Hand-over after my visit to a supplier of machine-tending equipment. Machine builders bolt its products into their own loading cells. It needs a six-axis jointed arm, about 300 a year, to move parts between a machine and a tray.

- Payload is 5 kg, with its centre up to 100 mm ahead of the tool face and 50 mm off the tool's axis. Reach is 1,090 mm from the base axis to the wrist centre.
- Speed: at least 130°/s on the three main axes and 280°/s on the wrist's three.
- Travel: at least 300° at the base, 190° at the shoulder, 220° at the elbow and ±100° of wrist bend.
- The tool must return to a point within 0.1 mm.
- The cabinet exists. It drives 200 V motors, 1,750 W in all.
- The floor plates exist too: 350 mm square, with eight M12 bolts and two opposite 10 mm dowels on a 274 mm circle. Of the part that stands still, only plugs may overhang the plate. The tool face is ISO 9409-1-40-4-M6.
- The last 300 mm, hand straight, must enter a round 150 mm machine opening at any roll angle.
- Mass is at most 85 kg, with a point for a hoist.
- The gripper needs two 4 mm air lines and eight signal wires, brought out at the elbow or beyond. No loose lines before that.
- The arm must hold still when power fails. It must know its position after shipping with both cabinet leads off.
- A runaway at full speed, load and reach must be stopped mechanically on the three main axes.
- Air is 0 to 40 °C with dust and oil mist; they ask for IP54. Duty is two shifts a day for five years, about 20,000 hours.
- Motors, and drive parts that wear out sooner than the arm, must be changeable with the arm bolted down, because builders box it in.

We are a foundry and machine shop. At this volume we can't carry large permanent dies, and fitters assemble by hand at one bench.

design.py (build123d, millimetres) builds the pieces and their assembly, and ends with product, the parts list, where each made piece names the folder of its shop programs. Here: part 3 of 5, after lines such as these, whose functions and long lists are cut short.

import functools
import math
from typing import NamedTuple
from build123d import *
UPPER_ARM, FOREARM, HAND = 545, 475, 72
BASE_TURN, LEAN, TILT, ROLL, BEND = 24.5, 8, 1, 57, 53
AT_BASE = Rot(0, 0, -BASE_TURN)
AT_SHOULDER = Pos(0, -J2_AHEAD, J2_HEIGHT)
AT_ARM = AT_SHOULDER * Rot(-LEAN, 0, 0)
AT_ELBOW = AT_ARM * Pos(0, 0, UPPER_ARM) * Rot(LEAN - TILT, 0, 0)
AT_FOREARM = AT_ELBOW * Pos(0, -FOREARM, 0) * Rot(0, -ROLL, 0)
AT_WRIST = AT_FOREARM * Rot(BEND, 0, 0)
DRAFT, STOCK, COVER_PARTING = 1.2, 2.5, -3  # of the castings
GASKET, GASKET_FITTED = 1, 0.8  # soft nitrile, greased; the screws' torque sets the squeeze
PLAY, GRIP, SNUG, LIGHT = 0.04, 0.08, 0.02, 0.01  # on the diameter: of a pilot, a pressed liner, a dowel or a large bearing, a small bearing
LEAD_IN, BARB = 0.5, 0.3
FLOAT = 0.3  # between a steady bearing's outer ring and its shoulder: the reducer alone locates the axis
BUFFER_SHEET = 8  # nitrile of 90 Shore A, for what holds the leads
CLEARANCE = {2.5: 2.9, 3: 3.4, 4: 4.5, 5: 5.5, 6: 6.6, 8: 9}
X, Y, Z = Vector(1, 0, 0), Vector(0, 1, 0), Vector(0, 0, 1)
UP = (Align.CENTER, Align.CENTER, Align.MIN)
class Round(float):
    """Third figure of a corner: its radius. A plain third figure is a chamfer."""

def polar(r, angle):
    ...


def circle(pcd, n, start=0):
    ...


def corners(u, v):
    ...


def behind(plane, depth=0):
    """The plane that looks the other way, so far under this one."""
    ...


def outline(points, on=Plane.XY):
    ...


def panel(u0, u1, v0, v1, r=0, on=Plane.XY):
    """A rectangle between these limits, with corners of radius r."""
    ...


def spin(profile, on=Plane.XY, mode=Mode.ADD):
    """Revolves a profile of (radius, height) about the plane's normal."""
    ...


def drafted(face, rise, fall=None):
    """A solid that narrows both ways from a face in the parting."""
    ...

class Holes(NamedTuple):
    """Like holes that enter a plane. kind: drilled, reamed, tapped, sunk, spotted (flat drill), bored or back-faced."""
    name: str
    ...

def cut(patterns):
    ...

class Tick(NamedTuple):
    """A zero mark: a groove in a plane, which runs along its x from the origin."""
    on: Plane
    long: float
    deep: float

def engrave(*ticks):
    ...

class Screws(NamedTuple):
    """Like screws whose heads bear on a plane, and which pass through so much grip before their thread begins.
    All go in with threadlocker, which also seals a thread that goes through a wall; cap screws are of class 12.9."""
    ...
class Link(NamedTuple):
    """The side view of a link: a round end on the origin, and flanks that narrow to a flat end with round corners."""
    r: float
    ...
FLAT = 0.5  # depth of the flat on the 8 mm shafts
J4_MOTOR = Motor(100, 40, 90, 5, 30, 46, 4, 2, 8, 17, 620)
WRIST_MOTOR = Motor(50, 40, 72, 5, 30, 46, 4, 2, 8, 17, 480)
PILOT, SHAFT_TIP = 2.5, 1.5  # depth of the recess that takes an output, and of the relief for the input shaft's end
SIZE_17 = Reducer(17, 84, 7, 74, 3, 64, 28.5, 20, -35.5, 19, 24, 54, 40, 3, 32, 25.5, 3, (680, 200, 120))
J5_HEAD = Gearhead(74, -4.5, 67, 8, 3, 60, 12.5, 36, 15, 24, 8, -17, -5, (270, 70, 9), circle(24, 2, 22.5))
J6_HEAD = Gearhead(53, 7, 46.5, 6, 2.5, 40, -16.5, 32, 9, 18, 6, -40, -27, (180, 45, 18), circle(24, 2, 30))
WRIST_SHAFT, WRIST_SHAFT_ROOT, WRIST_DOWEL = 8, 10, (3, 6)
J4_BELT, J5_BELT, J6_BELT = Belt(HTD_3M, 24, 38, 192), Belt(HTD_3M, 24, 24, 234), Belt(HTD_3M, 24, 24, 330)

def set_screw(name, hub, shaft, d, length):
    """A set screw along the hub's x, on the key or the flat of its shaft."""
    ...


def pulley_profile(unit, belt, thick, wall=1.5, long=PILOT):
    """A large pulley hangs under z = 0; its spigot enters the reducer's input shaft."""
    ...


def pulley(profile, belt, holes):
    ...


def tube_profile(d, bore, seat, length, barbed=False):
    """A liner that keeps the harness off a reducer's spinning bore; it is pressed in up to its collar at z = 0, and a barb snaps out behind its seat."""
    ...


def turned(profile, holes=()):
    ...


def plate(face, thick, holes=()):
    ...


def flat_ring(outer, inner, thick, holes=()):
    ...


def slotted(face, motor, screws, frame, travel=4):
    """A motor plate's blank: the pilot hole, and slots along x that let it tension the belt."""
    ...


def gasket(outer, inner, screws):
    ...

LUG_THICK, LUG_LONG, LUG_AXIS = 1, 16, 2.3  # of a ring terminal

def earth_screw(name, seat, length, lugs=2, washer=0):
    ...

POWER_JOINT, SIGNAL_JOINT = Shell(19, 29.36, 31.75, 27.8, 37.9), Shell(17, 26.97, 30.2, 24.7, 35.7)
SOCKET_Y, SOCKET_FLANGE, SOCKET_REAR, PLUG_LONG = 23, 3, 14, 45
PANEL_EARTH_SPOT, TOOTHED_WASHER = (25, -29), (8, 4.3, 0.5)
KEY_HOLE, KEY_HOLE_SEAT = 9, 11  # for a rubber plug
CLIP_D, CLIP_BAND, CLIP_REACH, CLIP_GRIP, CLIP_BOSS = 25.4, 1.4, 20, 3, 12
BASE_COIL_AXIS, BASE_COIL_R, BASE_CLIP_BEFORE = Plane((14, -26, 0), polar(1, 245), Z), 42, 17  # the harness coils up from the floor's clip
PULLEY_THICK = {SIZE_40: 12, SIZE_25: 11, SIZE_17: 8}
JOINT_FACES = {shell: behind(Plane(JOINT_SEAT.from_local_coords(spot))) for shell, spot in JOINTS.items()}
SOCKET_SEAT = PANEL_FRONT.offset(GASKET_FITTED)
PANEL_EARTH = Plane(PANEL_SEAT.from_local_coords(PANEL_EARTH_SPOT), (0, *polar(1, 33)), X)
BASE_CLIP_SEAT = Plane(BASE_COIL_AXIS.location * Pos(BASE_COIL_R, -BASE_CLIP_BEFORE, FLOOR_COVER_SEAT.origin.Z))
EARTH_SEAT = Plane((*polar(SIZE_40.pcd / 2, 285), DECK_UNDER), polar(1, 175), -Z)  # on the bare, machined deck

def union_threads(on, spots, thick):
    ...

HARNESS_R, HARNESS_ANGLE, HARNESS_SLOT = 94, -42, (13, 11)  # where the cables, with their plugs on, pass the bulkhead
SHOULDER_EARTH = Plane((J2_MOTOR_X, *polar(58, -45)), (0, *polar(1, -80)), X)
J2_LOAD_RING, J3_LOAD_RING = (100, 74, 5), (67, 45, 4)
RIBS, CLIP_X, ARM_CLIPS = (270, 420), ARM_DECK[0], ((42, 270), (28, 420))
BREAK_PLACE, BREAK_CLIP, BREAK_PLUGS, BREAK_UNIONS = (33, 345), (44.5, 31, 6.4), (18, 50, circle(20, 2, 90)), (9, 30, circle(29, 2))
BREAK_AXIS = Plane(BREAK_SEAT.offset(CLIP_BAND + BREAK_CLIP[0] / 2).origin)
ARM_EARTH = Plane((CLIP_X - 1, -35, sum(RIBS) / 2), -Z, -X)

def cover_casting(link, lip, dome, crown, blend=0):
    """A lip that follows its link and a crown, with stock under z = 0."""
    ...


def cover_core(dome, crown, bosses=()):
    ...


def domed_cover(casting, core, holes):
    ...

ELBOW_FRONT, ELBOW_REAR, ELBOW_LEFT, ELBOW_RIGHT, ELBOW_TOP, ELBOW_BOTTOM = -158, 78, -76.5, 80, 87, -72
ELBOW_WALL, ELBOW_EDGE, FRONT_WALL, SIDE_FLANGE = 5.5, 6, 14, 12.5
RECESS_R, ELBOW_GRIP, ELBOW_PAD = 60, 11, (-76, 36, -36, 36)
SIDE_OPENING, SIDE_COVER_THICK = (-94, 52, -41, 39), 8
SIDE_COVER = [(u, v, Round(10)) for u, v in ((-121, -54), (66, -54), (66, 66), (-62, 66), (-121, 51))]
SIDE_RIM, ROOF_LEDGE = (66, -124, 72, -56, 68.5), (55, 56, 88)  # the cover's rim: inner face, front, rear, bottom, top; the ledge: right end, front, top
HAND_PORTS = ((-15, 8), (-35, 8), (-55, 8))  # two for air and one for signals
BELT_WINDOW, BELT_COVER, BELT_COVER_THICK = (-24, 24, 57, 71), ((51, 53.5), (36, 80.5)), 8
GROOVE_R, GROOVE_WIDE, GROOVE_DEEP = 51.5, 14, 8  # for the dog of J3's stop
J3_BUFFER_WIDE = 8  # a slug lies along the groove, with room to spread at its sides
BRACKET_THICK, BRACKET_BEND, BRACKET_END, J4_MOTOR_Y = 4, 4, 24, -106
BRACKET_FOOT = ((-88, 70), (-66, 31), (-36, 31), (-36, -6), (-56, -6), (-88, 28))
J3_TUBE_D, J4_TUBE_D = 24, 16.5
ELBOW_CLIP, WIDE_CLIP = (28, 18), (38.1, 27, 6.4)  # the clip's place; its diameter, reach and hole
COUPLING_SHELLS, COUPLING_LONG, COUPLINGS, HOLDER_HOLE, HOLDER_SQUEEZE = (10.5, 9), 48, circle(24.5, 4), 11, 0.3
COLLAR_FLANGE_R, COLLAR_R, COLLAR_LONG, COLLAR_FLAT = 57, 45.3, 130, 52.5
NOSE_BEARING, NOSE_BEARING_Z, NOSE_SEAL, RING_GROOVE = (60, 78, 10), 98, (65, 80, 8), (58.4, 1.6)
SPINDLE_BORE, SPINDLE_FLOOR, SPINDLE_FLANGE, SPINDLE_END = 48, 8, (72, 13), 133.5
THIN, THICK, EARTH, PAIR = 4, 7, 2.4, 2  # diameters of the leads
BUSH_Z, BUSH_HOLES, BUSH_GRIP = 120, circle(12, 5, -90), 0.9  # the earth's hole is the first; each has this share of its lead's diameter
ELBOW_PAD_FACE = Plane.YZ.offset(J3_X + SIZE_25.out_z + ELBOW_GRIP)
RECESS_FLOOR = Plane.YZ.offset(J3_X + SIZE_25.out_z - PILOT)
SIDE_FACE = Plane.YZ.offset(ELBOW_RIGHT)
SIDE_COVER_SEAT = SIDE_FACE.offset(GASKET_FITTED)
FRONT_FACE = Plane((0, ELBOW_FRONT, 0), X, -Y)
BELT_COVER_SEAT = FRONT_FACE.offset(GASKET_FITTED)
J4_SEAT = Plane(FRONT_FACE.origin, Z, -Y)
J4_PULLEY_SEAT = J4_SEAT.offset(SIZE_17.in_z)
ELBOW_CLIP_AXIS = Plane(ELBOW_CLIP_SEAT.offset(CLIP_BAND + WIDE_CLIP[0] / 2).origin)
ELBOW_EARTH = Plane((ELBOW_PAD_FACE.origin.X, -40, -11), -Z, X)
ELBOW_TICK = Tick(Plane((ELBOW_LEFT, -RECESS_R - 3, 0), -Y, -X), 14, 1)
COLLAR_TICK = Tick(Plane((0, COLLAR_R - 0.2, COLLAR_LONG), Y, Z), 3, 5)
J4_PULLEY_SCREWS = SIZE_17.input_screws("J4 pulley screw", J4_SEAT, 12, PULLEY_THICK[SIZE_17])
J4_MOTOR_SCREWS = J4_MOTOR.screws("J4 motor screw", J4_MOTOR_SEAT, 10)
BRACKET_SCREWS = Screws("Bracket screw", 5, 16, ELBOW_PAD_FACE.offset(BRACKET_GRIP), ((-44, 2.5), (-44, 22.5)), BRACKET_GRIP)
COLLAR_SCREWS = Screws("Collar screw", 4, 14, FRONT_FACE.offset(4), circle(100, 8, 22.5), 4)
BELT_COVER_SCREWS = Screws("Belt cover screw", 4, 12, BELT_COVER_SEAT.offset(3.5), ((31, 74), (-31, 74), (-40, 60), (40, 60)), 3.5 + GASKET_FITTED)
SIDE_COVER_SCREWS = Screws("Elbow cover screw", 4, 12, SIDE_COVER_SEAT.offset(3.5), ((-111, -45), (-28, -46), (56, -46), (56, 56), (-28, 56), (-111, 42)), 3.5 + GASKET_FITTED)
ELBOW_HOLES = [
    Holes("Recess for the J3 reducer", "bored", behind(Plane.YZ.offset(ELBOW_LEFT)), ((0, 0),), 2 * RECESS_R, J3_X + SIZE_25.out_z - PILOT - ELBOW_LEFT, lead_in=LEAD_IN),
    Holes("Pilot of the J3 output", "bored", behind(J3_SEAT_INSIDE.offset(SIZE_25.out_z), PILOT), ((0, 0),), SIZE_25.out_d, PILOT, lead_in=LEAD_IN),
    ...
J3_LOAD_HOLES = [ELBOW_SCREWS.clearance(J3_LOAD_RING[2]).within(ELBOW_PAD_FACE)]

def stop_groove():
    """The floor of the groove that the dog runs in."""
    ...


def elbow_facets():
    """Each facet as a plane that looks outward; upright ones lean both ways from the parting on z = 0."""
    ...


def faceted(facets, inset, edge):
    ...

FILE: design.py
@functools.cache
def elbow_casting():
    (inner, front, rear, bottom, top), (end, start, crest) = SIDE_RIM, ROOF_LEDGE
    (knee, high), (nose, low) = (corner[:2] for corner in SIDE_COVER[-2:])
    with BuildPart() as rim:
        add(drafted(panel(inner, ELBOW_RIGHT + 3.5, front, rear, 4), top, -bottom))
        split(bisect_by=Plane((0, knee, top), z_dir=(0, low - high, knee - nose)), keep=Keep.BOTTOM)
    with BuildPart() as ledge:
        extrude(panel(ELBOW_LEFT - 3.5, end, start, ELBOW_REAR - 0.5, 7), crest, taper=DRAFT)
        fillet(ledge.faces().sort_by(Axis.Z)[-1].edges(), 3)
    with BuildPart() as elbow:
        add([faceted(elbow_facets(), 0, ELBOW_EDGE), rim.part, ledge.part])
    return elbow.part


@functools.cache
def elbow_core():
    pad, floor, (x, y) = ELBOW_PAD_FACE.origin.X + 2, RECESS_FLOOR.origin.X - 2, ELBOW_CLIP
    walls = [Plane((ELBOW_RIGHT - SIDE_FLANGE + ELBOW_WALL, 0, 0), z_dir=X), Plane((0, ELBOW_FRONT + FRONT_WALL - ELBOW_WALL, 0), z_dir=-Y), Plane((ELBOW_LEFT, 0, 0), z_dir=-X)]
    with BuildPart() as core:
        add(faceted(elbow_facets() + walls, ELBOW_WALL, 3))
        spin([(0, ELBOW_LEFT), (RECESS_R + 8, ELBOW_LEFT), (RECESS_R + 8, pad, Round(6)), (0, pad)], Plane.YZ, Mode.SUBTRACT)
        spin([(0, ELBOW_LEFT - 30), (RECESS_R - 2, ELBOW_LEFT - 30), (RECESS_R - 2, floor, Round(3)), (10, floor), (10, pad + 1), (0, pad + 1)], Plane.YZ)
        spin([(0, -FRONT_WALL - 2), (SIZE_17.body / 2 - 2, -FRONT_WALL - 2), (SIZE_17.body / 2 - 2, 30), (0, 30)], J4_SEAT)
        extrude(panel(y + WIDE_CLIP[1] - 8, ELBOW_REAR + 5, -8, 8, 3, Plane.YZ.offset(x)), -CLIP_BOSS, mode=Mode.SUBTRACT)
        extrude(panel(*SIDE_OPENING, 10, SIDE_FACE.offset(30)), -32 - SIDE_FLANGE)
        extrude(panel(*BELT_WINDOW, 4, FRONT_FACE.offset(6)), -10 - FRONT_WALL)
    return core.part


def make_elbow():
    with BuildPart() as elbow:
        add(elbow_casting())
        add(elbow_core(), mode=Mode.SUBTRACT)
        for face in (FRONT_FACE, SIDE_FACE, behind(Plane.YZ.offset(ELBOW_LEFT))):
            split(bisect_by=face, keep=Keep.BOTTOM)
        extrude(panel(*ELBOW_PAD, 10.5, ELBOW_PAD_FACE), 3, mode=Mode.SUBTRACT)
        cut(ELBOW_HOLES)
        extrude(stop_groove(), -GROOVE_DEEP, mode=Mode.SUBTRACT)
        engrave(ELBOW_TICK)
    return elbow.part


def make_j3_buffer():
    """A flat face for the dog, and a round back that lies in the groove's end."""
    with BuildPart() as slug:
        with BuildSketch() as view:
            Circle(GROOVE_WIDE / 2)
            Rectangle(GROOVE_WIDE, J3_BUFFER_WIDE, align=(Align.MIN, Align.CENTER), mode=Mode.INTERSECT)
            Rectangle(GROOVE_WIDE / 2, J3_BUFFER_WIDE, align=(Align.MAX, Align.CENTER))
            fillet(view.vertices().group_by(Axis.X)[0], LEAD_IN)
        extrude(amount=GROOVE_DEEP)
    return slug.part


def make_j3_load_ring():
    return flat_ring(*J3_LOAD_RING, J3_LOAD_HOLES)


SIDE_COVER_EDGE = 3
SIDE_COVER_TOP = SIDE_COVER_SEAT.offset(SIDE_COVER_THICK)
SIDE_COVER_HOLES = [h.within(SIDE_COVER_SEAT) for h in (
    SIDE_COVER_SCREWS.counterbore(8, SIDE_COVER_THICK - 3.5), SIDE_COVER_SCREWS.clearance(3.5), union_threads(SIDE_COVER_TOP, HAND_PORTS, SIDE_COVER_THICK))]
BELT_COVER_RIM, BELT_COVER_EDGE = [(u, v, Round(3)) for u, v in (*BELT_COVER, *((-u, v) for u, v in reversed(BELT_COVER)))], 1.5
BELT_COVER_HOLES = [h.within(BELT_COVER_SEAT) for h in (BELT_COVER_SCREWS.counterbore(8, BELT_COVER_THICK - 3.5), BELT_COVER_SCREWS.clearance(3.5))]


def flat_cover(rim, thick, edge, holes):
    with BuildPart() as cover:
        extrude(outline(rim), thick)
        fillet(cover.faces().sort_by(Axis.Z)[-1].edges(), edge)
        cut(holes)
    return cover.part


def make_elbow_cover():
    return flat_cover(SIDE_COVER, SIDE_COVER_THICK, SIDE_COVER_EDGE, SIDE_COVER_HOLES)


def make_elbow_gasket():
    return gasket(outline(SIDE_COVER), panel(*SIDE_OPENING, 10), SIDE_COVER_SCREWS)


def make_belt_cover():
    return flat_cover(BELT_COVER_RIM, BELT_COVER_THICK, BELT_COVER_EDGE, BELT_COVER_HOLES)


def make_belt_gasket():
    return gasket(outline(BELT_COVER_RIM), panel(*BELT_WINDOW, 4), BELT_COVER_SCREWS)


BRACKET_HOLES = [J4_MOTOR_SCREWS.threads(BRACKET_THICK)]
BRACKET_SLOT = 3


def bracket_face():
    """The leg that carries the motor, seen from the front, up to the bend."""
    middle, start = J4_BELT.centres, ELBOW_PAD_FACE.origin.X + BRACKET_THICK + BRACKET_BEND
    low, high = BRACKET_FOOT[-1][1], BRACKET_FOOT[0][1]
    with BuildSketch() as leg:
        add(outline([(start, low), (BRACKET_END, low, Round(2)), (BRACKET_END, high, Round(2)), (start, high)]))
        with Locations((0, middle)):
            Circle(J4_MOTOR.pilot / 2 + 0.1, mode=Mode.SUBTRACT)
    return leg.sketch


def bracket_foot():
    """The leg that lies on the elbow's pad, seen from the right, up to the bend."""
    start = J4_MOTOR_Y + BRACKET_BEND
    with BuildSketch() as leg:
        add(outline([(start, BRACKET_FOOT[0][1]), *((u, v, Round(3)) for u, v in BRACKET_FOOT), (start, BRACKET_FOOT[-1][1])]))
        with Locations(*BRACKET_SCREWS.spots):
            SlotCenterToCenter(BRACKET_SLOT, CLEARANCE[BRACKET_SCREWS.d], rotation=90, mode=Mode.SUBTRACT)
    return leg.sketch


def make_j4_bracket():
    heel, low, high = ELBOW_PAD_FACE.origin.X, BRACKET_FOOT[-1][1], BRACKET_FOOT[0][1]
    with BuildPart() as bracket:
        extrude(Plane((0, J4_MOTOR_Y, 0), X, -Y) * bracket_face(), BRACKET_THICK)
        extrude(ELBOW_PAD_FACE * bracket_foot(), BRACKET_THICK)
        revolve(panel(heel, heel + BRACKET_THICK, low, high, on=Plane((0, J4_MOTOR_Y + BRACKET_BEND, 0), X, -Y)), Axis((heel + BRACKET_THICK + BRACKET_BEND, J4_MOTOR_Y + BRACKET_BEND, 0), Z), 90)
        cut(BRACKET_HOLES)
    return bracket.part


def make_coupling(d, long=COUPLING_LONG, rings=1):
    """A mated plug and socket, or a union, at which a lead parts."""
    r, half = d / 2, long / 2
    marks = [(r - deep, half / 2 + 2 * k + z) for k in range(rings) for deep, z in ((0, -0.5), (0.5, 0), (0, 0.5))]
    return turned([(0, -half), (r, -half, 1.5), *marks, (r, half, 1.5), (0, half)])


def rubber_disc(d, holes):
    """holes: pairs of a place and a diameter."""
    with BuildPart() as disc:
        with BuildSketch():
            Circle(d / 2)
            for spot, hole in holes:
                with Locations(spot):
                    Circle(hole / 2, mode=Mode.SUBTRACT)
        extrude(amount=BUFFER_SHEET)
    return disc.part


def make_coupling_holder():
    """The elbow's clip squeezes it round the four couplings and, in its middle, round the other leads."""
    return rubber_disc(WIDE_CLIP[0] + HOLDER_SQUEEZE, [((0, 0), HOLDER_HOLE), *((spot, d - HOLDER_SQUEEZE) for spot, d in zip(COUPLINGS, 2 * COUPLING_SHELLS))])


def make_break_holder():
    """The arm's wide clip squeezes it round two connectors and two hose unions."""
    return rubber_disc(BREAK_CLIP[0] + HOLDER_SQUEEZE, [(spot, d - HOLDER_SQUEEZE) for d, _, spots in (BREAK_PLUGS, BREAK_UNIONS) for spot in spots])


J4_PULLEY = pulley_profile(SIZE_17, J4_BELT, PULLEY_THICK[SIZE_17], wall=0.8)
J4_PULLEY_HOLES = [J4_PULLEY_SCREWS.clearance().within(J4_PULLEY_SEAT)]
J3_TUBE = tube_profile(J3_TUBE_D, 21, ELBOW_GRIP - SHAFT_TIP + 0.2, 82, barbed=True)
J4_TUBE = tube_profile(J4_TUBE_D, 14, SPINDLE_FLOOR - SHAFT_TIP + 0.2, 74, barbed=True)
SEAL_Z = NOSE_BEARING_Z + NOSE_BEARING[2] + 3
COLLAR = [(SIZE_17.od / 2, 0, LEAD_IN), (COLLAR_FLANGE_R, 0, LEAD_IN), (COLLAR_FLANGE_R, 4, Round(2)), (COLLAR_R, 22, Round(25)), (COLLAR_R, COLLAR_LONG, LEAD_IN),
          (NOSE_SEAL[1] / 2, COLLAR_LONG, 1), (NOSE_SEAL[1] / 2, SEAL_Z), (NOSE_BEARING[1] / 2, SEAL_Z, LEAD_IN), (NOSE_BEARING[1] / 2, NOSE_BEARING_Z - FLOAT), (37, NOSE_BEARING_Z - FLOAT),
          (37, NOSE_BEARING_Z - 6), (40.5, NOSE_BEARING_Z - 10), (40.5, 8), (SIZE_17.od / 2, 8)]
COLLAR_HOLES = [h.within(FRONT_FACE) for h in (COLLAR_SCREWS.counterbore(9.2, 30), COLLAR_SCREWS.clearance().reverse())]


def make_j4_pulley():
    return pulley(J4_PULLEY, J4_BELT, J4_PULLEY_HOLES)


def make_j3_tube():
    return turned(J3_TUBE)


def make_j4_tube():
    return turned(J4_TUBE)


def make_collar():
    with BuildPart() as collar:
        spin(COLLAR)
        split(bisect_by=Plane.XZ.offset(-COLLAR_FLAT), keep=Keep.TOP)  # clears the belt cover
        cut(COLLAR_HOLES)
        engrave(COLLAR_TICK)
    return collar.part


def make_bearing_ring(size, outer):
    bore, od, wide = size
    middle, ball = (bore + od) / 4, (od - bore) / 8
    near, far = (middle + 0.6 * ball, od / 2) if outer else (middle - 0.6 * ball, bore / 2)
    with BuildPart() as ring:
        spin([(near, 0), (far, 0, 0.3), (far, wide, 0.3), (near, wide)])
        with Locations((0, 0, wide / 2)):
            Torus(middle, 1.04 * ball, mode=Mode.SUBTRACT)
        for z in (0.55, wide - 0.55) * outer:  # the seals
            spin([(middle + 0.1 + u, z + v) for u, v in corners(0.6 * ball, 0.3)])
    return ring.part


def make_bearing_balls(size):
    bore, od, wide = size
    middle, ball = (bore + od) / 4, (od - bore) / 8
    with BuildPart() as balls:
        spin([(middle + u, wide / 2 + 0.4 * ball + v) for u, v in corners(0.35 * ball, 0.8 * ball)])  # the cage
        with Locations((0, 0, wide / 2)), PolarLocations(middle, 28):
            Sphere(ball)
    return balls.part


def make_small_bearing_ring(outer):
    return turned([(5.6, 0), (8, 0, 0.2), (8, 5, 0.2), (5.6, 5)] if outer else [(4, 0), (5.3, 0), (5.3, 5), (4, 5)])


# ---------------------------------------------------------------- forearm and J5
CHEEK = Link(45, 40, 180, 185, 16)
CHEEK_INSIDE, CHEEK_FACE, ROOT_Y, ROOT_WALL, ROOT_BORE = 28.25, 42, 185.5, 173, 44
CROWN = ((34, 20), (38, 45), (44, 105), (45.3, 150))  # radius, distance from the wrist centre
CREST = 0.6  # a fine seam along the crown
GAP_R, NECK_RELIEF, RELIEF_PRINT, WRIST_SWING, FORK_STOCK = 50, 29.5, (0, 60, -52, 52), 120, 1.5
MOTOR_WINDOW, PLUG_WAY, FOREARM_HOLLOW = (56, 156, -25.5, 25.5), (9, 26.7), (34.5, 69)
KEY_HOLE_Y = 50  # a key reaches the root's screws through the fork's back wall; plugs then shut the holes
BELT_POCKET, BELT_FLOOR, MOTOR_POCKET, MOTOR_FLOOR = Link(37.5, 34, 150, 165, 8), 37.5, (-33.6, 33.6, 55, 155), 34
WRIST_PLATE, WRIST_PLATE_THICK, WRIST_PLATE_SPOTS = (21, 33), 4, corners(11, 29.2)
WRIST_BEARING, WRIST_BEARING_X = (50, 65, 7), -30
WRIST_LIP, WRIST_DOME = 5, Link(36.5, 31.5, 180, 172, 16)
WRIST_DOME_OUTSIDE = ((4, 0, 0), (8.5, 4, 2), (12, 10, 6), (13, 16, 10))
WRIST_DOME_INSIDE = ((2, 3, 0), (6, 6.3, 2), (9, 11.3, 6), (9.8, 16.5, 10))


def cheek(way, x):
    return Plane((way * x, 0, 0), -Z * way, X * way)


J4_SEAT_INSIDE = Plane((0, FOREARM + ELBOW_FRONT, 0), Z, -Y)
ROOT_FACE = Plane((0, ROOT_Y, 0), Z, Y)
SPINDLE_FACE = J4_SEAT_INSIDE.offset(SPINDLE_END)
J5_SEAT = Plane((MOTOR_FLOOR, 0, 0), Y, -X)
J5_MOTOR_SEAT = Plane((MOTOR_FLOOR, J5_BELT.centres, 0), Y, X)
J6_MOTOR_SEAT = Plane((-MOTOR_FLOOR, J6_BELT.centres, 0), -Y, -X)
WRIST_LANE = 46
J5_LANE, J6_LANE = Plane((WRIST_LANE, 0, 0), Y, X), Plane((-WRIST_LANE, 0, 0), Y, -X)
J5_DRIVER, J6_DRIVER = J5_MOTOR_SEAT.offset(WRIST_LANE - MOTOR_FLOOR), J6_MOTOR_SEAT.offset(WRIST_LANE - MOTOR_FLOOR)
WRIST_COVER_SEATS = [cheek(way, CHEEK_FACE + GASKET_FITTED) for way in (1, -1)]
WRIST_BEARING_SEAT = Plane((WRIST_BEARING_X, 0, 0), Y, -X)
FOREARM_DOWEL_SPOT, DOWEL_SLOT = (30, 0), (6, 4, 6.5)  # the slot is radial, so the dowel clocks the forearm and the pilot centres it: length, width, depth
KEY_HOLE_FACE = J4_SEAT_INSIDE.offset(J4_SEAT_INSIDE.origin.Y - KEY_HOLE_Y)
FOREARM_EARTH = Plane((BELT_FLOOR, 160, -22.7), -Y, X)
ROOT_TICK = Tick(Plane((0, ROOT_Y, CROWN[-1][0] - 0.2), Z, Y), 3, 5)
CHEEK_TICK = Tick(Plane((1 - CHEEK_INSIDE, -CHEEK.r, 0), -X, -Y), 8, 1.2)

SPINDLE_SCREWS = SIZE_17.output_screws("Spindle screw", J4_SEAT_INSIDE, 12, SPINDLE_FLOOR)
ROOT_GRIP = SPINDLE_FACE.origin.Y - ROOT_WALL
ROOT_SCREWS = Screws("Forearm screw", 5, 18, SPINDLE_FACE.offset(ROOT_GRIP), circle(59, 4, 45), ROOT_GRIP)
FOREARM_EARTH_SCREW = earth_screw("Forearm earth screw", FOREARM_EARTH, 8, 1)
J5_MOTOR_SCREWS, J6_MOTOR_SCREWS = WRIST_MOTOR.screws("J5 motor screw", J5_MOTOR_SEAT, 10), WRIST_MOTOR.screws("J6 motor screw", J6_MOTOR_SEAT, 10)
J5_PLATE_SCREWS, J6_PLATE_SCREWS = (Screws(name, 3, 8, seat.offset(WRIST_PLATE_THICK), WRIST_PLATE_SPOTS, WRIST_PLATE_THICK) for name, seat in (("J5 plate screw", J5_MOTOR_SEAT), ("J6 plate screw", J6_MOTOR_SEAT)))
J5_SET_SCREW, J6_SET_SCREW = set_screw("J5 set screw", J5_DRIVER, WRIST_SHAFT, 3, 5), set_screw("J6 set screw", J6_DRIVER, WRIST_SHAFT, 3, 5)
J5_INPUT_SET_SCREW = set_screw("J5 input set screw", J5_LANE, WRIST_SHAFT, 3, 5)
J5_FLANGE_SCREWS = Screws("J5 gearhead screw", 3, 10, behind(J5_SEAT, -J5_HEAD.flange_z), circle(J5_HEAD.pcd, J5_HEAD.holes, 180 / J5_HEAD.holes), -J5_HEAD.flange_z)
RIGHT_COVER_SCREWS, LEFT_COVER_SCREWS = (Screws(name, 3, 10, seat.offset(2.8), CHEEK.inset(4.2).spots((40, 105), (-50,), 45), 2.8 + GASKET_FITTED)
                                         for name, seat in zip(("Right wrist cover screw", "Left wrist cover screw"), WRIST_COVER_SEATS))

SPINDLE = [(J4_TUBE_D / 2, SIZE_17.out_z + SHAFT_TIP), (SIZE_17.shaft / 2 + 1, SIZE_17.out_z + SHAFT_TIP), (SIZE_17.shaft / 2 + 1, SIZE_17.out_z), (SIZE_17.out_d / 2, SIZE_17.out_z),
           (SIZE_17.out_d / 2, SIZE_17.out_z - PILOT, LEAD_IN), (29, SIZE_17.out_z - PILOT, LEAD_IN), (29, NOSE_BEARING_Z - 8), ((NOSE_BEARING[0] + SNUG) / 2, NOSE_BEARING_Z - 5), ((NOSE_BEARING[0] + SNUG) / 2, SEAL_Z - 3),
           (NOSE_SEAL[0] / 2, SEAL_Z - 3, 1), (NOSE_SEAL[0] / 2, SPINDLE_END - SPINDLE_FLANGE[1]), ((SPINDLE_FLANGE[0] - PLAY) / 2, SPINDLE_END - SPINDLE_FLANGE[1], LEAD_IN),
           ((SPINDLE_FLANGE[0] - PLAY) / 2, SPINDLE_END, LEAD_IN), (SPINDLE_BORE / 2, SPINDLE_END, LEAD_IN), (SPINDLE_BORE / 2, SIZE_17.out_z + SPINDLE_FLOOR), (J4_TUBE_D / 2, SIZE_17.out_z + SPINDLE_FLOOR)]
SPINDLE_HOLES = [h.within(J4_SEAT_INSIDE) for h in (SPINDLE_SCREWS.clearance().reverse(), ROOT_SCREWS.threads(), Holes("Dowel", "reamed", SPINDLE_FACE, (FOREARM_DOWEL_SPOT,), 4 - SNUG, 6))]

BUSH_WAYS = [Holes("Lead", "drilled", Plane.XY.offset(BUFFER_SHEET), spots, round(BUSH_GRIP * d, 1), BUFFER_SHEET, True) for spots, d in ((BUSH_HOLES[:1], EARTH), (BUSH_HOLES[1:], THIN))]


def make_spindle():
    with BuildPart() as spindle:
        spin(SPINDLE)
        spin([(RING_GROOVE[0] / 2, z) for z in (NOSE_BEARING_Z, NOSE_BEARING_Z - RING_GROOVE[1])] + [(35, NOSE_BEARING_Z - RING_GROOVE[1]), (35, NOSE_BEARING_Z)], mode=Mode.SUBTRACT)
        cut(SPINDLE_HOLES)
    return spindle.part


def make_harness_bush():
    """Grips each of the wrist's leads in a tight hole at the end of their coil, so that J4's twist doesn't reach their plugs."""
    # The fitter slits it from each hole to the rim, to lay the leads in; the cuts close in the spindle, and are left out
    with BuildPart() as bush:
        Cylinder(SPINDLE_BORE / 2 + 0.25, BUFFER_SHEET, align=UP)
        cut(BUSH_WAYS)
    return bush.part


def make_retaining_ring():
    r, thick = RING_GROOVE[0] / 2, RING_GROOVE[1] - 0.1
    with BuildPart() as ring:
        spin([(r, 0), (r + 3, 0), (r + 3, -thick), (r, -thick)])
        Box(r + 5, 3, 5, align=(Align.MIN, Align.CENTER, Align.CENTER), mode=Mode.SUBTRACT)
    return ring.part


FOREARM_HOLES = [
    Holes("Pilot of the spindle", "bored", ROOT_FACE, ((0, 0),), SPINDLE_FLANGE[0], ROOT_Y - SPINDLE_FACE.origin.Y, lead_in=LEAD_IN),
    Holes("Harness way", "bored", behind(SPINDLE_FACE), ((0, 0),), ROOT_BORE, ROOT_GRIP + 3, True),
    Holes("Seat of the screws", "back-faced", ROOT_SCREWS.on, ((0, 0),), 2 * FOREARM_HOLLOW[0] - 0.6, 0, above=3),
    ROOT_SCREWS.clearance().reverse(),
    Holes("Gearhead seat", "bored", behind(J5_SEAT), ((0, 0),), J5_HEAD.od + 0.6, 0, above=BELT_FLOOR - MOTOR_FLOOR),
    Holes("Gearhead bore", "bored", behind(J5_SEAT), ((0, 0),), J5_HEAD.body, 7, True, lead_in=LEAD_IN),
    Holes("Bearing seat", "bored", cheek(-1, BELT_FLOOR), ((0, 0),), WRIST_BEARING[1], BELT_FLOOR + WRIST_BEARING_X + FLOAT, lead_in=LEAD_IN),
    Holes("Bearing shoulder", "bored", WRIST_BEARING_SEAT, ((0, 0),), WRIST_BEARING[1] - 3.5, 4, True),
    *(Holes("Inside of the fork", "back-faced", behind(cheek(way, CHEEK_INSIDE)), ((0, 0),), 2 * GAP_R - 1, 0, above=2 * FORK_STOCK) for way in (1, -1)),
    Holes("Key hole", "spotted", KEY_HOLE_FACE, ROOT_SCREWS.spots, KEY_HOLE_SEAT, 0, above=9), Holes("Key hole", "drilled", KEY_HOLE_FACE, ROOT_SCREWS.spots, KEY_HOLE, 12, True),
    FOREARM_EARTH_SCREW.threads(),
    J5_FLANGE_SCREWS.threads(MOTOR_FLOOR - CHEEK_INSIDE), J5_PLATE_SCREWS.threads(), J6_PLATE_SCREWS.threads(), RIGHT_COVER_SCREWS.threads(), LEFT_COVER_SCREWS.threads(),
]


@functools.cache
def forearm_casting():
    """Parted on z = 0, with stock on both sides of the cheeks and on the root."""
    wide = CHEEK_FACE + STOCK + 1
    with BuildPart() as forearm:
        extrude(CHEEK.face(cheek(1, 0)), wide + 1)
        add(drafted(panel(CHEEK_INSIDE - FORK_STOCK - 1.2, wide + 2, -60, CHEEK.top - 0.5), 50), mode=Mode.INTERSECT)
        mirror(about=Plane.YZ)
        spin([(0, CROWN[0][1]), CROWN[0], *((r, y, Round(150)) for r, y in CROWN[1:]), (CROWN[-1][0], ROOT_Y + 6), (0, ROOT_Y + 6)], Plane((0, 0, 0), Z, Y))
        seam = [(y, r + CREST) for r, y in (*CROWN, (CROWN[-1][0], ROOT_Y + 8))]
        extrude(outline([*seam, *((y, -z) for y, z in reversed(seam))], Plane.YZ), 2 * CREST, both=True, taper=45)
        add(drafted(panel(-wide, wide, -60, ROOT_Y + STOCK + 1), 50), mode=Mode.INTERSECT)
    return forearm.part


@functools.cache
def forearm_core():
    (hollow, start), fork = FOREARM_HOLLOW, CHEEK_INSIDE - FORK_STOCK
    with BuildPart() as reliefs:  # the wrist's neck swings into these
        for way in (1, -1):
            with Locations(Rot(90 + way * WRIST_SWING, 0, 0) * Pos(0, 0, GAP_R - 12)):
                Cylinder(NECK_RELIEF, HAND, align=UP)
        extrude(panel(*RELIEF_PRINT, on=Plane.YZ), CHEEK_INSIDE, both=True, mode=Mode.INTERSECT)
    with BuildPart() as core:
        spin([(0, -60), (28, -60), (28, -fork), (GAP_R, -fork), (GAP_R, fork), (28, fork), (28, 60), (0, 60)], Plane.YZ)
        add(reliefs.part)
        extrude(panel(*MOTOR_WINDOW, 4, Plane.YZ), 60, both=True)
        for belt in (J5_BELT, J6_BELT):  # the motors' plugs slide in along these
            extrude(panel(belt.centres - PLUG_WAY[0], belt.centres + PLUG_WAY[0], 0, PLUG_WAY[1], 2, Plane.YZ), 60, both=True)
        spin([(0, start), (hollow, start, Round(3)), (hollow, ROOT_WALL - 2), (ROOT_BORE / 2 - 2, ROOT_WALL - 2), (ROOT_BORE / 2 - 2, ROOT_Y + 25), (0, ROOT_Y + 25)], Plane((0, 0, 0), Z, Y))
    return core.part


def dowel_slot():
    """The floor of the slot that takes the spindle's dowel."""
    with BuildSketch() as slot:
        with Locations(FOREARM_DOWEL_SPOT):
            SlotOverall(*DOWEL_SLOT[:2])
    return SPINDLE_FACE.offset(DOWEL_SLOT[2]) * slot.face()


def make_forearm():
    with BuildPart() as forearm:
        add(forearm_casting())
        add(forearm_core(), mode=Mode.SUBTRACT)
        split(bisect_by=ROOT_FACE, keep=Keep.BOTTOM)
        for way in (1, -1):
            split(bisect_by=cheek(way, CHEEK_FACE), keep=Keep.BOTTOM)
            extrude(BELT_POCKET.face(cheek(way, BELT_FLOOR)), 10, mode=Mode.SUBTRACT)
            extrude(panel(*MOTOR_POCKET, 5.5, cheek(way, MOTOR_FLOOR)), 10, mode=Mode.SUBTRACT)
        cut(FOREARM_HOLES)
        extrude(dowel_slot(), -DOWEL_SLOT[2], mode=Mode.SUBTRACT)
        engrave(ROOT_TICK, CHEEK_TICK)
    return forearm.part


def make_key_hole_plug():
    r, head = KEY_HOLE / 2 + 0.15, KEY_HOLE_SEAT / 2 - 0.2
    return turned([(0, -5), (r, -5, 0.8), (r, 0), (head, 0), (head, 1.5, LEAD_IN), (0, 1.5)])


WRIST_COVER_HOLES = [h.within(WRIST_COVER_SEATS[0]) for h in (RIGHT_COVER_SCREWS.counterbore(6, 5), RIGHT_COVER_SCREWS.clearance(2.8).reverse())]


def wrist_cover_casting():
    return cover_casting(CHEEK.inset(-0.4), WRIST_LIP, WRIST_DOME, WRIST_DOME_OUTSIDE)


def wrist_cover_core():
    return cover_core(WRIST_DOME, WRIST_DOME_INSIDE)


def make_wrist_cover():
    return domed_cover(wrist_cover_casting(), wrist_cover_core(), WRIST_COVER_HOLES)


def make_wrist_gasket():
    return gasket(CHEEK.inset(0.2).face(), BELT_POCKET.inset(0.5).face(), RIGHT_COVER_SCREWS)


WRIST_PLATE_HOLES = [J5_MOTOR_SCREWS.threads(WRIST_PLATE_THICK).within(J5_MOTOR_SEAT)]


def make_wrist_motor_plate():
    u, v = WRIST_PLATE
    return plate(slotted(panel(-u, u, -v, v, 3), WRIST_MOTOR, J5_PLATE_SCREWS, J5_MOTOR_SEAT, 3), WRIST_PLATE_THICK, WRIST_PLATE_HOLES)


# ---------------------------------------------------------------- wrist and J6
DRUM_HALF, DRUM_R, DRUM_EDGE, WRIST_NECK, WRIST_NECK_END, NECK_BLEND = 27, 47.5, 44.5, 26.5, 50, 4
DRUM_HOLLOW, DRUM_WALL, DRUM_RECESS, TRUNNION_BORE = 38, (-18, 12), 31, 31
SCALLOP_R, SCALLOP_X, SCALLOPS = 44.2, 11.5, (45, 90, 135, 180, 225, 270, 315)
TRUNNION_SPIGOT, TRUNNION_HEAD, SMALL_BEARING = 7, (54, 3), (8, 16, 5)
MITRE_TEETH, MITRE_MODULE, MITRE_FACE, MITRE_BACK, MITRE_HUB, MITRE_SCREW = 20, 1, 4.2, 20, 8, 16
CROSS_SHAFT = (-50.5, -10)
GREASE_SPOTS, GREASE_SEAT = ((-6, 7), (-6, -7)), 43  # inlet and outlet of the mitre pair's grease; the reducers are closed and greased for life

# The drum is filled to 60 %, so that a rise of 40 K makes only 0.2 bar. A lip seal on the cross shaft, three O-rings and copper rings under the plugs shut it
CROSS_SEAL, CORD, CORD_GROOVE = (8, 14, 4), 1.5, (2, 1.15)  # the groove's width and depth
TRUNNION_RING, OUTPUT_RING, NECK_RING, TRUNNION_GROOVE, NECK_GROOVE = 28, 31, 40, 4.5, 12  # the O-rings' bores; how deep two of the grooves end
TOOL_D, TOOL_RECESS, TOOL_PCD, TOOL_DOWEL = 50, (25, 6), 40, 6  # ISO 9409-1-40-4-M6

DRUM_FACES = Plane((DRUM_HALF, 0, 0), Y, X), Plane((-DRUM_HALF, 0, 0), Y, -X)
J5_OUTPUT = J5_SEAT.offset(J5_HEAD.out_z)
TRUNNION_SEAT = DRUM_FACES[1]
J6_SEAT = Plane((0, -WRIST_NECK_END, 0), X, -Y)
J6_OUTPUT = J6_SEAT.offset(J6_HEAD.out_z)
TOOL_FACE = Plane((0, -HAND, 0), X, -Y)
CROSS_TURN = -BEND % (360 / J6_BELT.follower)
CROSS_GEAR = Plane(Plane((0, 0, 0), -Y, X).location * Rot(0, 0, CROSS_TURN))
INPUT_GEAR = Plane(Plane((0, 0, 0), -X, Y).location * Rot(0, 0, 180 / MITRE_TEETH - CROSS_TURN))
CROSS_PULLEY = behind(CROSS_GEAR, WRIST_LANE)
GREASE_FACE = Plane((0, 0, -GREASE_SEAT), X, -Z)
NECK_TICK = Tick(Plane((-DRUM_HALF, 2 - DRUM_EDGE, 0), -Y, -X), 9, 1.5)  # serves J5 and J6

DRUM_SCREWS = Screws("Wrist screw", 3, 8, J5_OUTPUT.offset(4), circle(J5_HEAD.out_pcd, J5_HEAD.out_holes), 4)
TRUNNION_SCREWS = Screws("Trunnion screw", 3, 18, TRUNNION_SEAT.offset(9.5), circle(40, 6, 30), 9.5)
SCALLOP_SCREWS = Screws("Blanking screw", 3, 5, Plane((SCALLOP_X, 0, 0), -Y, X), tuple(polar(SCALLOP_R, a) for a in SCALLOPS), 0)  # in the holes for a tool's hose bracket
J6_FLANGE_SCREWS = Screws("J6 gearhead screw", 2.5, 10, J6_SEAT.offset(J6_HEAD.flange_z - J6_HEAD.screw), circle(J6_HEAD.pcd, J6_HEAD.holes, 180 / J6_HEAD.holes), J6_HEAD.flange_z - J6_HEAD.screw)
TOOL_SCREWS = Screws("Tool flange screw", 3, 8, J6_OUTPUT.offset(3.8), circle(J6_HEAD.out_pcd, J6_HEAD.out_holes), 3.8)
CROSS_PULLEY_SCREW = set_screw("Cross pulley set screw", CROSS_PULLEY, WRIST_SHAFT, 3, 5)
CROSS_GEAR_SCREW = set_screw("Cross gear set screw", CROSS_GEAR.offset(-MITRE_SCREW), WRIST_SHAFT, 3, 4)
INPUT_GEAR_SCREW = set_screw("Input gear set screw", INPUT_GEAR.offset(-MITRE_SCREW), WRIST_SHAFT, 3, 4)

WRIST_HOLES = [
    Holes("Recess for the J5 gearhead", "bored", DRUM_FACES[0], ((0, 0),), 2 * DRUM_RECESS, DRUM_HALF - J5_OUTPUT.origin.X - 1.5, lead_in=LEAD_IN),
    Holes("Pilot of the J5 output", "bored", behind(J5_OUTPUT, 1.5), ((0, 0),), J5_HEAD.out_d, 1.5, lead_in=0.3),
    Holes("Trunnion bore", "bored", TRUNNION_SEAT, ((0, 0),), TRUNNION_BORE, 10, True, lead_in=LEAD_IN),
    Holes("Gearhead bore", "bored", J6_SEAT, ((0, 0),), J6_HEAD.body, 0.5 - J6_HEAD.body_z, lead_in=LEAD_IN),
    Holes("Groove for the O-ring", "back-faced", J6_SEAT.offset(-NECK_GROOVE), ((0, 0),), J6_HEAD.body + 2 * CORD_GROOVE[1], 0, above=CORD_GROOVE[0]),
    DRUM_SCREWS.counterbore(6, 4), DRUM_SCREWS.clearance().reverse(), TRUNNION_SCREWS.threads(DRUM_HALF + DRUM_WALL[0]),
    SCALLOP_SCREWS.counterbore(6.2, DRUM_HALF - SCALLOP_X), SCALLOP_SCREWS.threads(), J6_FLANGE_SCREWS.threads(),
    Holes("Dowel", "reamed", behind(J5_OUTPUT), tuple((u, -v) for u, v in J5_HEAD.dowels), WRIST_DOWEL[0] - SNUG, WRIST_DOWEL[1] / 2),
    Holes("Grease plug", "spotted", GREASE_FACE, GREASE_SPOTS, 13, 0, above=5), Holes("Grease plug", "tapped", GREASE_FACE, GREASE_SPOTS, 8, GREASE_SEAT - DRUM_HOLLOW + 2, True, pitch=1),
]


@functools.cache
def wrist_casting():
    """Parted on z = 0, with stock on both sides and on the neck."""
    wide = DRUM_HALF + STOCK + 0.5
    with BuildPart() as wrist:
        with BuildSketch():
            with BuildLine():
                edge = DRUM_R - (DRUM_R - DRUM_EDGE) * ((wide + 1) / DRUM_HALF) ** 2
                Polyline((wide + 1, edge), (wide + 1, 0), (-wide - 1, 0), (-wide - 1, edge))
                ThreePointArc((-wide - 1, edge), (0, DRUM_R), (wide + 1, edge))
            make_face()
        revolve(axis=Axis.X)
        spin([(0, -30), (WRIST_NECK, -30), (WRIST_NECK, 5), (0, 5)], J6_SEAT)
        fillet(wrist.edges(Select.NEW), NECK_BLEND)
        add(drafted(panel(-wide, wide, -WRIST_NECK_END - STOCK, 60), 50), mode=Mode.INTERSECT)
    return wrist.part


@functools.cache
def wrist_core():
    left, right, floor = *DRUM_WALL, J5_OUTPUT.origin.X + 3
    with BuildPart() as core:
        spin([(0, -50), (TRUNNION_BORE / 2 - 2, -50), (TRUNNION_BORE / 2 - 2, left), (DRUM_HOLLOW, left, Round(4)), (DRUM_HOLLOW, right, Round(4)), (6, right), (6, floor),
              (DRUM_RECESS - 2, floor, Round(2)), (DRUM_RECESS - 2, 50), (0, 50)], Plane.YZ)
        spin([(0, -30), (13, -30), (13, J6_HEAD.body_z + 1.5), (J6_HEAD.body / 2 - 2, J6_HEAD.body_z + 1.5), (J6_HEAD.body / 2 - 2, 20), (0, 20)], J6_SEAT)
    return core.part


def make_wrist():
    with BuildPart() as wrist:
        add(wrist_casting())
        add(wrist_core(), mode=Mode.SUBTRACT)
        for face in (*DRUM_FACES, J6_SEAT):
            split(bisect_by=face, keep=Keep.BOTTOM)
        cut(WRIST_HOLES)
        spin([((OUTPUT_RING + CORD) / 2 + u, v) for u, v in corners(CORD_GROOVE[0] / 2, CORD_GROOVE[1])], J5_OUTPUT, Mode.SUBTRACT)
        engrave(NECK_TICK)
    return wrist.part


JOURNAL_END = -WRIST_BEARING_X + WRIST_BEARING[2] - DRUM_HALF
TRUNNION_END = JOURNAL_END + TRUNNION_HEAD[1]
TRUNNION = [((SMALL_BEARING[1] - LIGHT) / 2, -TRUNNION_SPIGOT, 0.3), ((TRUNNION_BORE - PLAY) / 2, -TRUNNION_SPIGOT, LEAD_IN), ((TRUNNION_BORE - PLAY) / 2, 0), ((WRIST_BEARING[0] + SNUG) / 2, 0, LEAD_IN),
            ((WRIST_BEARING[0] + SNUG) / 2, JOURNAL_END), (TRUNNION_HEAD[0] / 2, JOURNAL_END), (TRUNNION_HEAD[0] / 2, TRUNNION_END, LEAD_IN), (6.5, TRUNNION_END), (6.5, TRUNNION_END - 1), ((SMALL_BEARING[1] - LIGHT) / 2, TRUNNION_END - 1)]
TRUNNION_HOLES = [h.within(TRUNNION_SEAT) for h in (TRUNNION_SCREWS.counterbore(6, TRUNNION_END - TRUNNION_SCREWS.grip), TRUNNION_SCREWS.clearance())]
SMALL_BEARING_SEATS = TRUNNION_SEAT.offset(TRUNNION_END - 1 - SMALL_BEARING[2]), TRUNNION_SEAT.offset(-TRUNNION_SPIGOT)
SPACER_LONG = TRUNNION_END - 1 + TRUNNION_SPIGOT - 2 * SMALL_BEARING[2]
TRUNNION_ROOT = TRUNNION_BORE - 2 * CORD_GROOVE[1]
SPACER = [(6.5, SPACER_LONG), (6.5, CROSS_SEAL[2] + 2), (CROSS_SEAL[1] / 2, CROSS_SEAL[2] + 2), (CROSS_SEAL[1] / 2, 0, 0.3), (SMALL_BEARING[1] / 2 - 0.05, 0), (SMALL_BEARING[1] / 2 - 0.05, SPACER_LONG, 0.3)]  # bonded in, and so tight
CLAMP_RING = [(u / 2, z) for u, z in ((WRIST_BEARING[0] + 0.1, 0), (TRUNNION_HEAD[0], 0), (TRUNNION_HEAD[0], JOURNAL_END - WRIST_BEARING[2]), (WRIST_BEARING[0] + 0.1, JOURNAL_END - WRIST_BEARING[2]))]
GEAR_SPACER_LONG = WRIST_NECK_END + J6_HEAD.step_z - MITRE_BACK  # faced to measure for each wrist: it sets the mitre pair's backlash
GEAR_SPACER = [(d / 2, z) for d, z in ((WRIST_SHAFT + 0.1, 0), (12, 0), (12, GEAR_SPACER_LONG), (WRIST_SHAFT + 0.1, GEAR_SPACER_LONG))]
SHAFT = [(0, CROSS_SHAFT[0]), (WRIST_SHAFT / 2, CROSS_SHAFT[0], LEAD_IN), (WRIST_SHAFT / 2, CROSS_SHAFT[1], LEAD_IN), (0, CROSS_SHAFT[1])]  # from ground bar, h6
SHAFT_FLATS, SHAFT_FLAT_WIDE = (-WRIST_LANE, -MITRE_SCREW), 5
TOOL_LONG = HAND + J6_OUTPUT.origin.Y
TOOL_FLANGE = [(0, 0), (J6_HEAD.out_d / 2, 0), (J6_HEAD.out_d / 2, -1.5, 0.3), (TOOL_D / 2, -1.5, LEAD_IN), (TOOL_D / 2, TOOL_LONG, LEAD_IN), (TOOL_RECESS[0] / 2, TOOL_LONG, LEAD_IN),
               (TOOL_RECESS[0] / 2, TOOL_LONG - TOOL_RECESS[1]), (0, TOOL_LONG - TOOL_RECESS[1])]
TOOL_TICK = Tick(Plane((0.2 - TOOL_D / 2, 0, TOOL_LONG), -X, Z), 3, 4)
TOOL_HOLES = [h.within(J6_OUTPUT) for h in (
    TOOL_SCREWS.counterbore(6, TOOL_LONG - TOOL_RECESS[1] - TOOL_SCREWS.grip), TOOL_SCREWS.clearance(),
    Holes("Dowel", "reamed", behind(J6_OUTPUT), tuple((u, -v) for u, v in J6_HEAD.dowels), WRIST_DOWEL[0] - SNUG, WRIST_DOWEL[1] / 2),  # two dowels take J6's torque
    Holes("Tool screw", "tapped", TOOL_FACE, circle(TOOL_PCD, 4, 45), 6, 9), Holes("Tool dowel", "reamed", TOOL_FACE, ((0, TOOL_PCD / 2),), TOOL_DOWEL, 7))]


def make_trunnion():
    with BuildPart() as trunnion:
        spin(TRUNNION)
        spin([(d / 2, z - TRUNNION_GROOVE) for d, z in ((TRUNNION_ROOT, 0), (TRUNNION_BORE, 0), (TRUNNION_BORE, CORD_GROOVE[0]), (TRUNNION_ROOT, CORD_GROOVE[0]))], mode=Mode.SUBTRACT)
        cut(TRUNNION_HOLES)
    return trunnion.part


def make_bearing_spacer():
    return turned(SPACER)


def make_clamp_ring():
    return turned(CLAMP_RING)


def make_gear_spacer():
    return turned(GEAR_SPACER)


def make_cross_shaft():
    with BuildPart() as shaft:
        spin(SHAFT)
        with Locations(*[(WRIST_SHAFT / 2 - FLAT, 0, z) for z in SHAFT_FLATS]):
            Box(2, WRIST_SHAFT, SHAFT_FLAT_WIDE, align=(Align.MIN, Align.CENTER, Align.CENTER), mode=Mode.SUBTRACT)
    return shaft.part


def make_tool_flange():
    with BuildPart() as flange:
        spin(TOOL_FLANGE)
        cut(TOOL_HOLES)
        engrave(TOOL_TICK)
    return flange.part


def make_mitre_gear():
    """Straight teeth that run to the apex at the origin; the hub lies toward -z."""
    m, r = MITRE_MODULE, MITRE_MODULE * MITRE_TEETH / 2
    reach, pressure = r * math.sqrt(2), math.radians(20)
    toe, lean = 1 - MITRE_FACE / reach, math.sqrt(0.5)

    def flank(h):  # an involute on the back cone, h above the pitch circle
        angle = math.acos(min(reach * math.cos(pressure) / (reach + h), 1))
        half = (math.pi * m / 4 + 0.06) / reach + math.tan(angle) - angle - math.tan(pressure) + pressure
        return (reach + h) * math.cos(half) - reach, (reach + h) * math.sin(half)

    def gap(k):
        side = [flank(h * m) for h in (-1.25, -0.8, -0.4, 0, 0.4, 0.8, 1.2)]
        return Face(Wire.make_polygon([Vector(r + h * lean, v, -r + h * lean) * k for h, v in [*side, *((h, -v) for h, v in reversed(side))]]))

    def cone_point(h, k=1):
        return (r + h * m * lean) * k, (-r + h * m * lean) * k

    with BuildPart() as gear:
        spin([(4, cone_point(-1.6, toe)[1]), cone_point(-1.6, toe), cone_point(1, toe), cone_point(1), (MITRE_HUB, MITRE_HUB - 2 * r), (MITRE_HUB, 0.5 - MITRE_BACK), (5.25, 0.5 - MITRE_BACK), (5.25, -MITRE_BACK), (4, -MITRE_BACK)])
        with BuildPart(mode=Mode.PRIVATE) as space:
            loft([gap(1.04), gap(toe - 0.05)])
        with PolarLocations(0, MITRE_TEETH):
            add(space.part, mode=Mode.SUBTRACT)
        spin([(0, 0), (1.5, 0), (1.5, MITRE_HUB + 1), (0, MITRE_HUB + 1)], Plane((0, 0, -MITRE_SCREW), Y, X), Mode.SUBTRACT)
    return gear.part


# ---------------------------------------------------------------- harness
CABLE_BEND = 24  # of the leads, where there is room
BASE_COIL_PITCH, BASE_COIL_CORNERS = 29, 20  # one corner in 45 degrees
LOOP_R, LOOP_LEGS, LOOP_TURN = 92.5, (-83, -136), -130
PINS = circle(17, 6, 30), (*circle(15, 6), (0, 0))  # where the leads of J1 to J6, and the hand's, leave a power and a signal connector
BREAK_PINS = circle(8, 3, 90), circle(9, 4, 45)
COIL = ((0, 30), (13, 41), (18, 53), (19, 60), (19, 62))  # radius and place in the spindle of the corners that lead into J4's coil, one in 45 degrees
COIL_CORNERS, COIL_END, FAN_OUT = 13, 112, 134
# Past the bush each wrist lead takes a turn, with which its motor can be plugged in outside the forearm: corners, and the last straight run
SERVICE_TURNS = {"J5": ((((10, 164, -11), (15, 164, 16), (13, 154, 29)), 15), (((7, 166, 16), (-19, 158, 30), (-4, 121, 22)), 23)),
                 "J6": ((((-22, 175, -1), (-21, 161, 14)), 18), (((-7, 167, -23), (20, 155, -22), (14, 166, 25)), 7))}
ARM_LANE = CLIP_X - CLIP_BAND - CLIP_D / 2
ROW = 3.65  # the trunk lies flat, in three rows, with J2's leads in a fourth; these are the leads' places in it
TRUNK_PLACES = {"J2": ((-2.1, -8.9), (6.3, -2 * ROW)), "J3": ((-8.4, 0), (8.4, -ROW)), "J4": ((-2.1, 0), (-4.2, ROW)), "J5": ((2.1, 0), (6.3, 0)), "J6": ((0, ROW), (0, -ROW)),
                "hand": ((4.2, ROW), (4.2, -ROW), (-4.2, -ROW)), "earth": (8, ROW)}
THROUGH_HOLDER = circle(HOLDER_HOLE - THIN, 5, 162)
CLIP_PLACES = {"J4": THROUGH_HOLDER[:2], "J5": COUPLINGS[:2], "J6": COUPLINGS[2:], "hand": THROUGH_HOLDER[2:]}
CLIP_LOW, CLIP_HIGH = -52, 52  # where the leads turn under and over the holder
LINKS = {"base": AT_BASE, "shoulder": AT_SHOULDER, "upper arm": AT_ARM, "elbow": AT_ELBOW, "forearm": AT_FOREARM, "wrist": AT_WRIST, "hand": AT_WRIST}


def point(link, at):
    return (LINKS[link] * Pos(*at)).position


def way(link, along):
    return point(link, along) - point(link, (0, 0, 0))


def via(link, *points):
    return [(link, point(link, p)) for p in points]


def strand(path, k, side):
    """The corners of a lead that lies so far to the side of a bundle's run number k."""
    ways = [(b - a).normalized() for (_, a), (_, b) in zip(path, path[1:])]

    def carry(side, a, b):
        return side - (a + b) * (side.dot(b) / (1 + a.dot(b)))

    for n in range(k, 0, -1):
        side = carry(side, ways[n], ways[n - 1])
    out = []
    for (link, corner), a, b in zip(path, [ways[0], *ways], [*ways, ways[-1]]):
        out.append((link, corner + side - a * (side.dot(b) / (1 + a.dot(b)))))
        side = carry(side, a, b)
    return out


class Trunk(NamedTuple):
    """The corners of one lead of the bundle."""
    rise: list  # from the floor's clip, round the coil and up J1
    loop: list  # through the bulkhead, round the channel at J2 and out through the arm's web
    lower: list  # along the arm to the break
    upper: list  # from the break through J3


def trunk(place):
    """The coil is laid with J1 at zero. With it, 880 of free length take J1's twist: 190 degrees a metre."""
    (u, v), (fixed, rolling), slot, widen = place, LOOP_LEGS, polar(HARNESS_R, HARNESS_ANGLE), 1 / math.cos(math.pi / 8)
    low = BASE_CLIP_SEAT.origin.Z + CLIP_BAND + CLIP_D / 2
    coil = [BASE_COIL_AXIS.from_local_coords((*polar(BASE_COIL_R * widen, 45 * k + 22.5), low + BASE_COIL_PITCH * k / 8)) for k in range(BASE_COIL_CORNERS)]
    rise = via("base", BASE_COIL_AXIS.from_local_coords((BASE_COIL_R, -2 * BASE_CLIP_BEFORE, low)), *coil, (0, 0, coil[-1].Z + 8)) + via("shoulder", (0, *slot), (fixed, *slot))
    turn = [((fixed + rolling) / 2 + across, LOOP_TURN - math.degrees(along / LOOP_R)) for across, along in (polar(((fixed - rolling) / 2 - u) * widen, 45 * k + 22.5) for k in range(4))]
    entry = HARNESS_ANGLE + math.degrees(u / LOOP_R)
    lying = [*((fixed - u, a) for a in (entry - 19, -80, -97, -114)), *turn[:2]]
    turning = [*((x, a + LEAN) for x, a in turn[2:]), *((rolling + u, a) for a in (-108, -92, -76, -60, -44, -29))]
    loop = [*via("shoulder", (fixed - u, *polar(LOOP_R + 0.6 + v, entry)), *((x, *polar(LOOP_R + v, a)) for x, a in lying)),
            *via("upper arm", *((x, *polar(LOOP_R + v, a)) for x, a in turning))]
    (y1, z1), (y2, z2) = ARM_CLIPS
    arm = via("upper arm", *((rolling, *polar(LOOP_R + 1, a)) for a in (-36, -12)), (-171, *polar(86, 28)), (-171, 66, 100),
              *((ARM_LANE, y, z) for y, z in ((64, 200), (y1, z1 - 24), (y1, z1 + 18), (y2, z2 - 18), (y2, z2 + 24), (0, UPPER_ARM - 50), (0, UPPER_ARM))))
    elbow = via("elbow", (-8, 0, 0), (0, 12, CLIP_LOW), ELBOW_CLIP_AXIS.origin + Z * CLIP_LOW)
    along = strand(arm + elbow, 0, way("upper arm", (u, *polar(v, -24))))
    return Trunk(strand(rise, len(rise) - 2, Vector(0, *polar(u, HARNESS_ANGLE + 90)) + Vector(0, *polar(v, HARNESS_ANGLE)))[:-1], loop + along[1:3], along[3:7], along[7:-1])


def parted(before, place, spot, long, after):
    """The two lengths of a lead or hose that parts in the arm's holder."""
    lead = trunk(place)
    ends = via("upper arm", *(BREAK_AXIS.from_local_coords((*spot, z)) for z in (-long / 2 - 13, -long / 2, long / 2, long / 2 + 13)))
    return [before + lead.rise + lead.loop + lead.lower + ends[:2], ends[2:] + lead.upper + after]


def in_clip(place, *heights):
    return via("elbow", *(ELBOW_CLIP_AXIS.from_local_coords((*place, z)) for z in heights))


def to_wrist(place, hole):
    """From the top of the elbow's clip through J4 and a hole of the bush. With the coil in the spindle, 600 of free length take J4's twist: 300 degrees a metre."""
    (x, y, _), (r, start) = ELBOW_CLIP_AXIS.origin, COIL[-1]
    span = COIL[0][1] + COIL_END
    coil = [*COIL, *((r, start + (span - 2 * start) * k / (COIL_CORNERS + 1)) for k in range(1, COIL_CORNERS + 1)), *((r, span - z) for r, z in reversed(COIL))]
    path = [*via("elbow", (x, y, 0), (x, y, CLIP_HIGH), (x, -20, CLIP_HIGH), (25, -40, 0), (0, -72, 0)),
            *via("forearm", *(J4_SEAT_INSIDE.from_local_coords((*polar(r, 45 * k), z)) for k, (r, z) in enumerate(coil)))]
    return strand(path, 0, way("elbow", (*place, 0)))[2:-1] + via("forearm", *(J4_SEAT_INSIDE.from_local_coords((*BUSH_HOLES[hole], z)) for z in (COIL_END, FAN_OUT)))


def into(link, motor, seat, k, side, run=18):
    """The last two corners of a lead that enters a motor's plug from this side."""
    reach = abs(motor.plug_size(k).dot(side)) / 2
    return via(link, *(seat.from_local_coords(motor.plug(k) + side * (reach + more)) for more in (run, 0)))


def to_joint(k, pin):
    """The short lead from the power socket (0) or the signal socket (1) to its connector under the deck."""
    start = SOCKET_SEAT.from_local_coords(((1 - 2 * k) * SOCKET_Y, 0, -SOCKET_REAR))
    end = JOINT_FACES[(POWER_JOINT, SIGNAL_JOINT)[k]].offset(-SOCKET_REAR).origin
    return strand(via("base", start, start + X * 15, end + Z * 17, end), 0, way("base", (0, *PINS[k][pin])))


def from_joint(k, pin, low=20):
    start = JOINT_FACES[(POWER_JOINT, SIGNAL_JOINT)[k]].offset(PLUG_LONG).origin + Vector(*PINS[k][pin]).rotate(Axis.Z, 45)
    return via("base", start, (start.X, start.Y, low))


def lugs():
    """Link and seat of each ring terminal, from the panel outward."""
    seats = ("base", PANEL_EARTH.offset(TOOTHED_WASHER[2]), -38), ("base", EARTH_SEAT, -40), ("shoulder", SHOULDER_EARTH, 70), ("upper arm", ARM_EARTH, 180), ("elbow", ELBOW_EARTH, -50)
    return [*((link, lug) for link, seat, turn in seats for lug in (seat, Plane(seat.offset(LUG_THICK).location * Rot(0, 0, turn)))), ("forearm", FOREARM_EARTH)]


def cable(path, d=THIN, finish="black rubber"):
    """Rounds the corners of a path."""
    ways = [(b - a).normalized() for (_, a), (_, b) in zip(path, path[1:])]
    runs = [(b - a).length for (_, a), (_, b) in zip(path, path[1:])]
    halves = [0, *(math.tan(math.radians(a.get_angle(b)) / 2) for a, b in zip(ways, ways[1:])), 0]
    through = [(*path[0], ways[0])]
    for k, (link, corner) in list(enumerate(path))[1:-1]:
        a, b = ways[k - 1], ways[k]
        r = min(CABLE_BEND / min(halves[k] + 0.2, 1), runs[k - 1] / (halves[k - 1] + halves[k]), runs[k] / (halves[k] + halves[k + 1]))
        middle = [(link, corner + (b - a).normalized() * r * (math.hypot(1, halves[k]) - 1), (a + b).normalized())] if halves[k] > 0.5 else []
        through += [(link, corner - a * r * halves[k], a), *middle, (link, corner + b * r * halves[k], b)]
    through.append((*path[-1], ways[-1]))
    apart = [p for p, q in zip(through, through[1:]) if (p[1] - q[1]).length > 1 or p is through[0]] + through[-1:]
    return {"d": d, "finish": finish, "through": [[link, list(at), list(along)] for link, at, along in apart]}
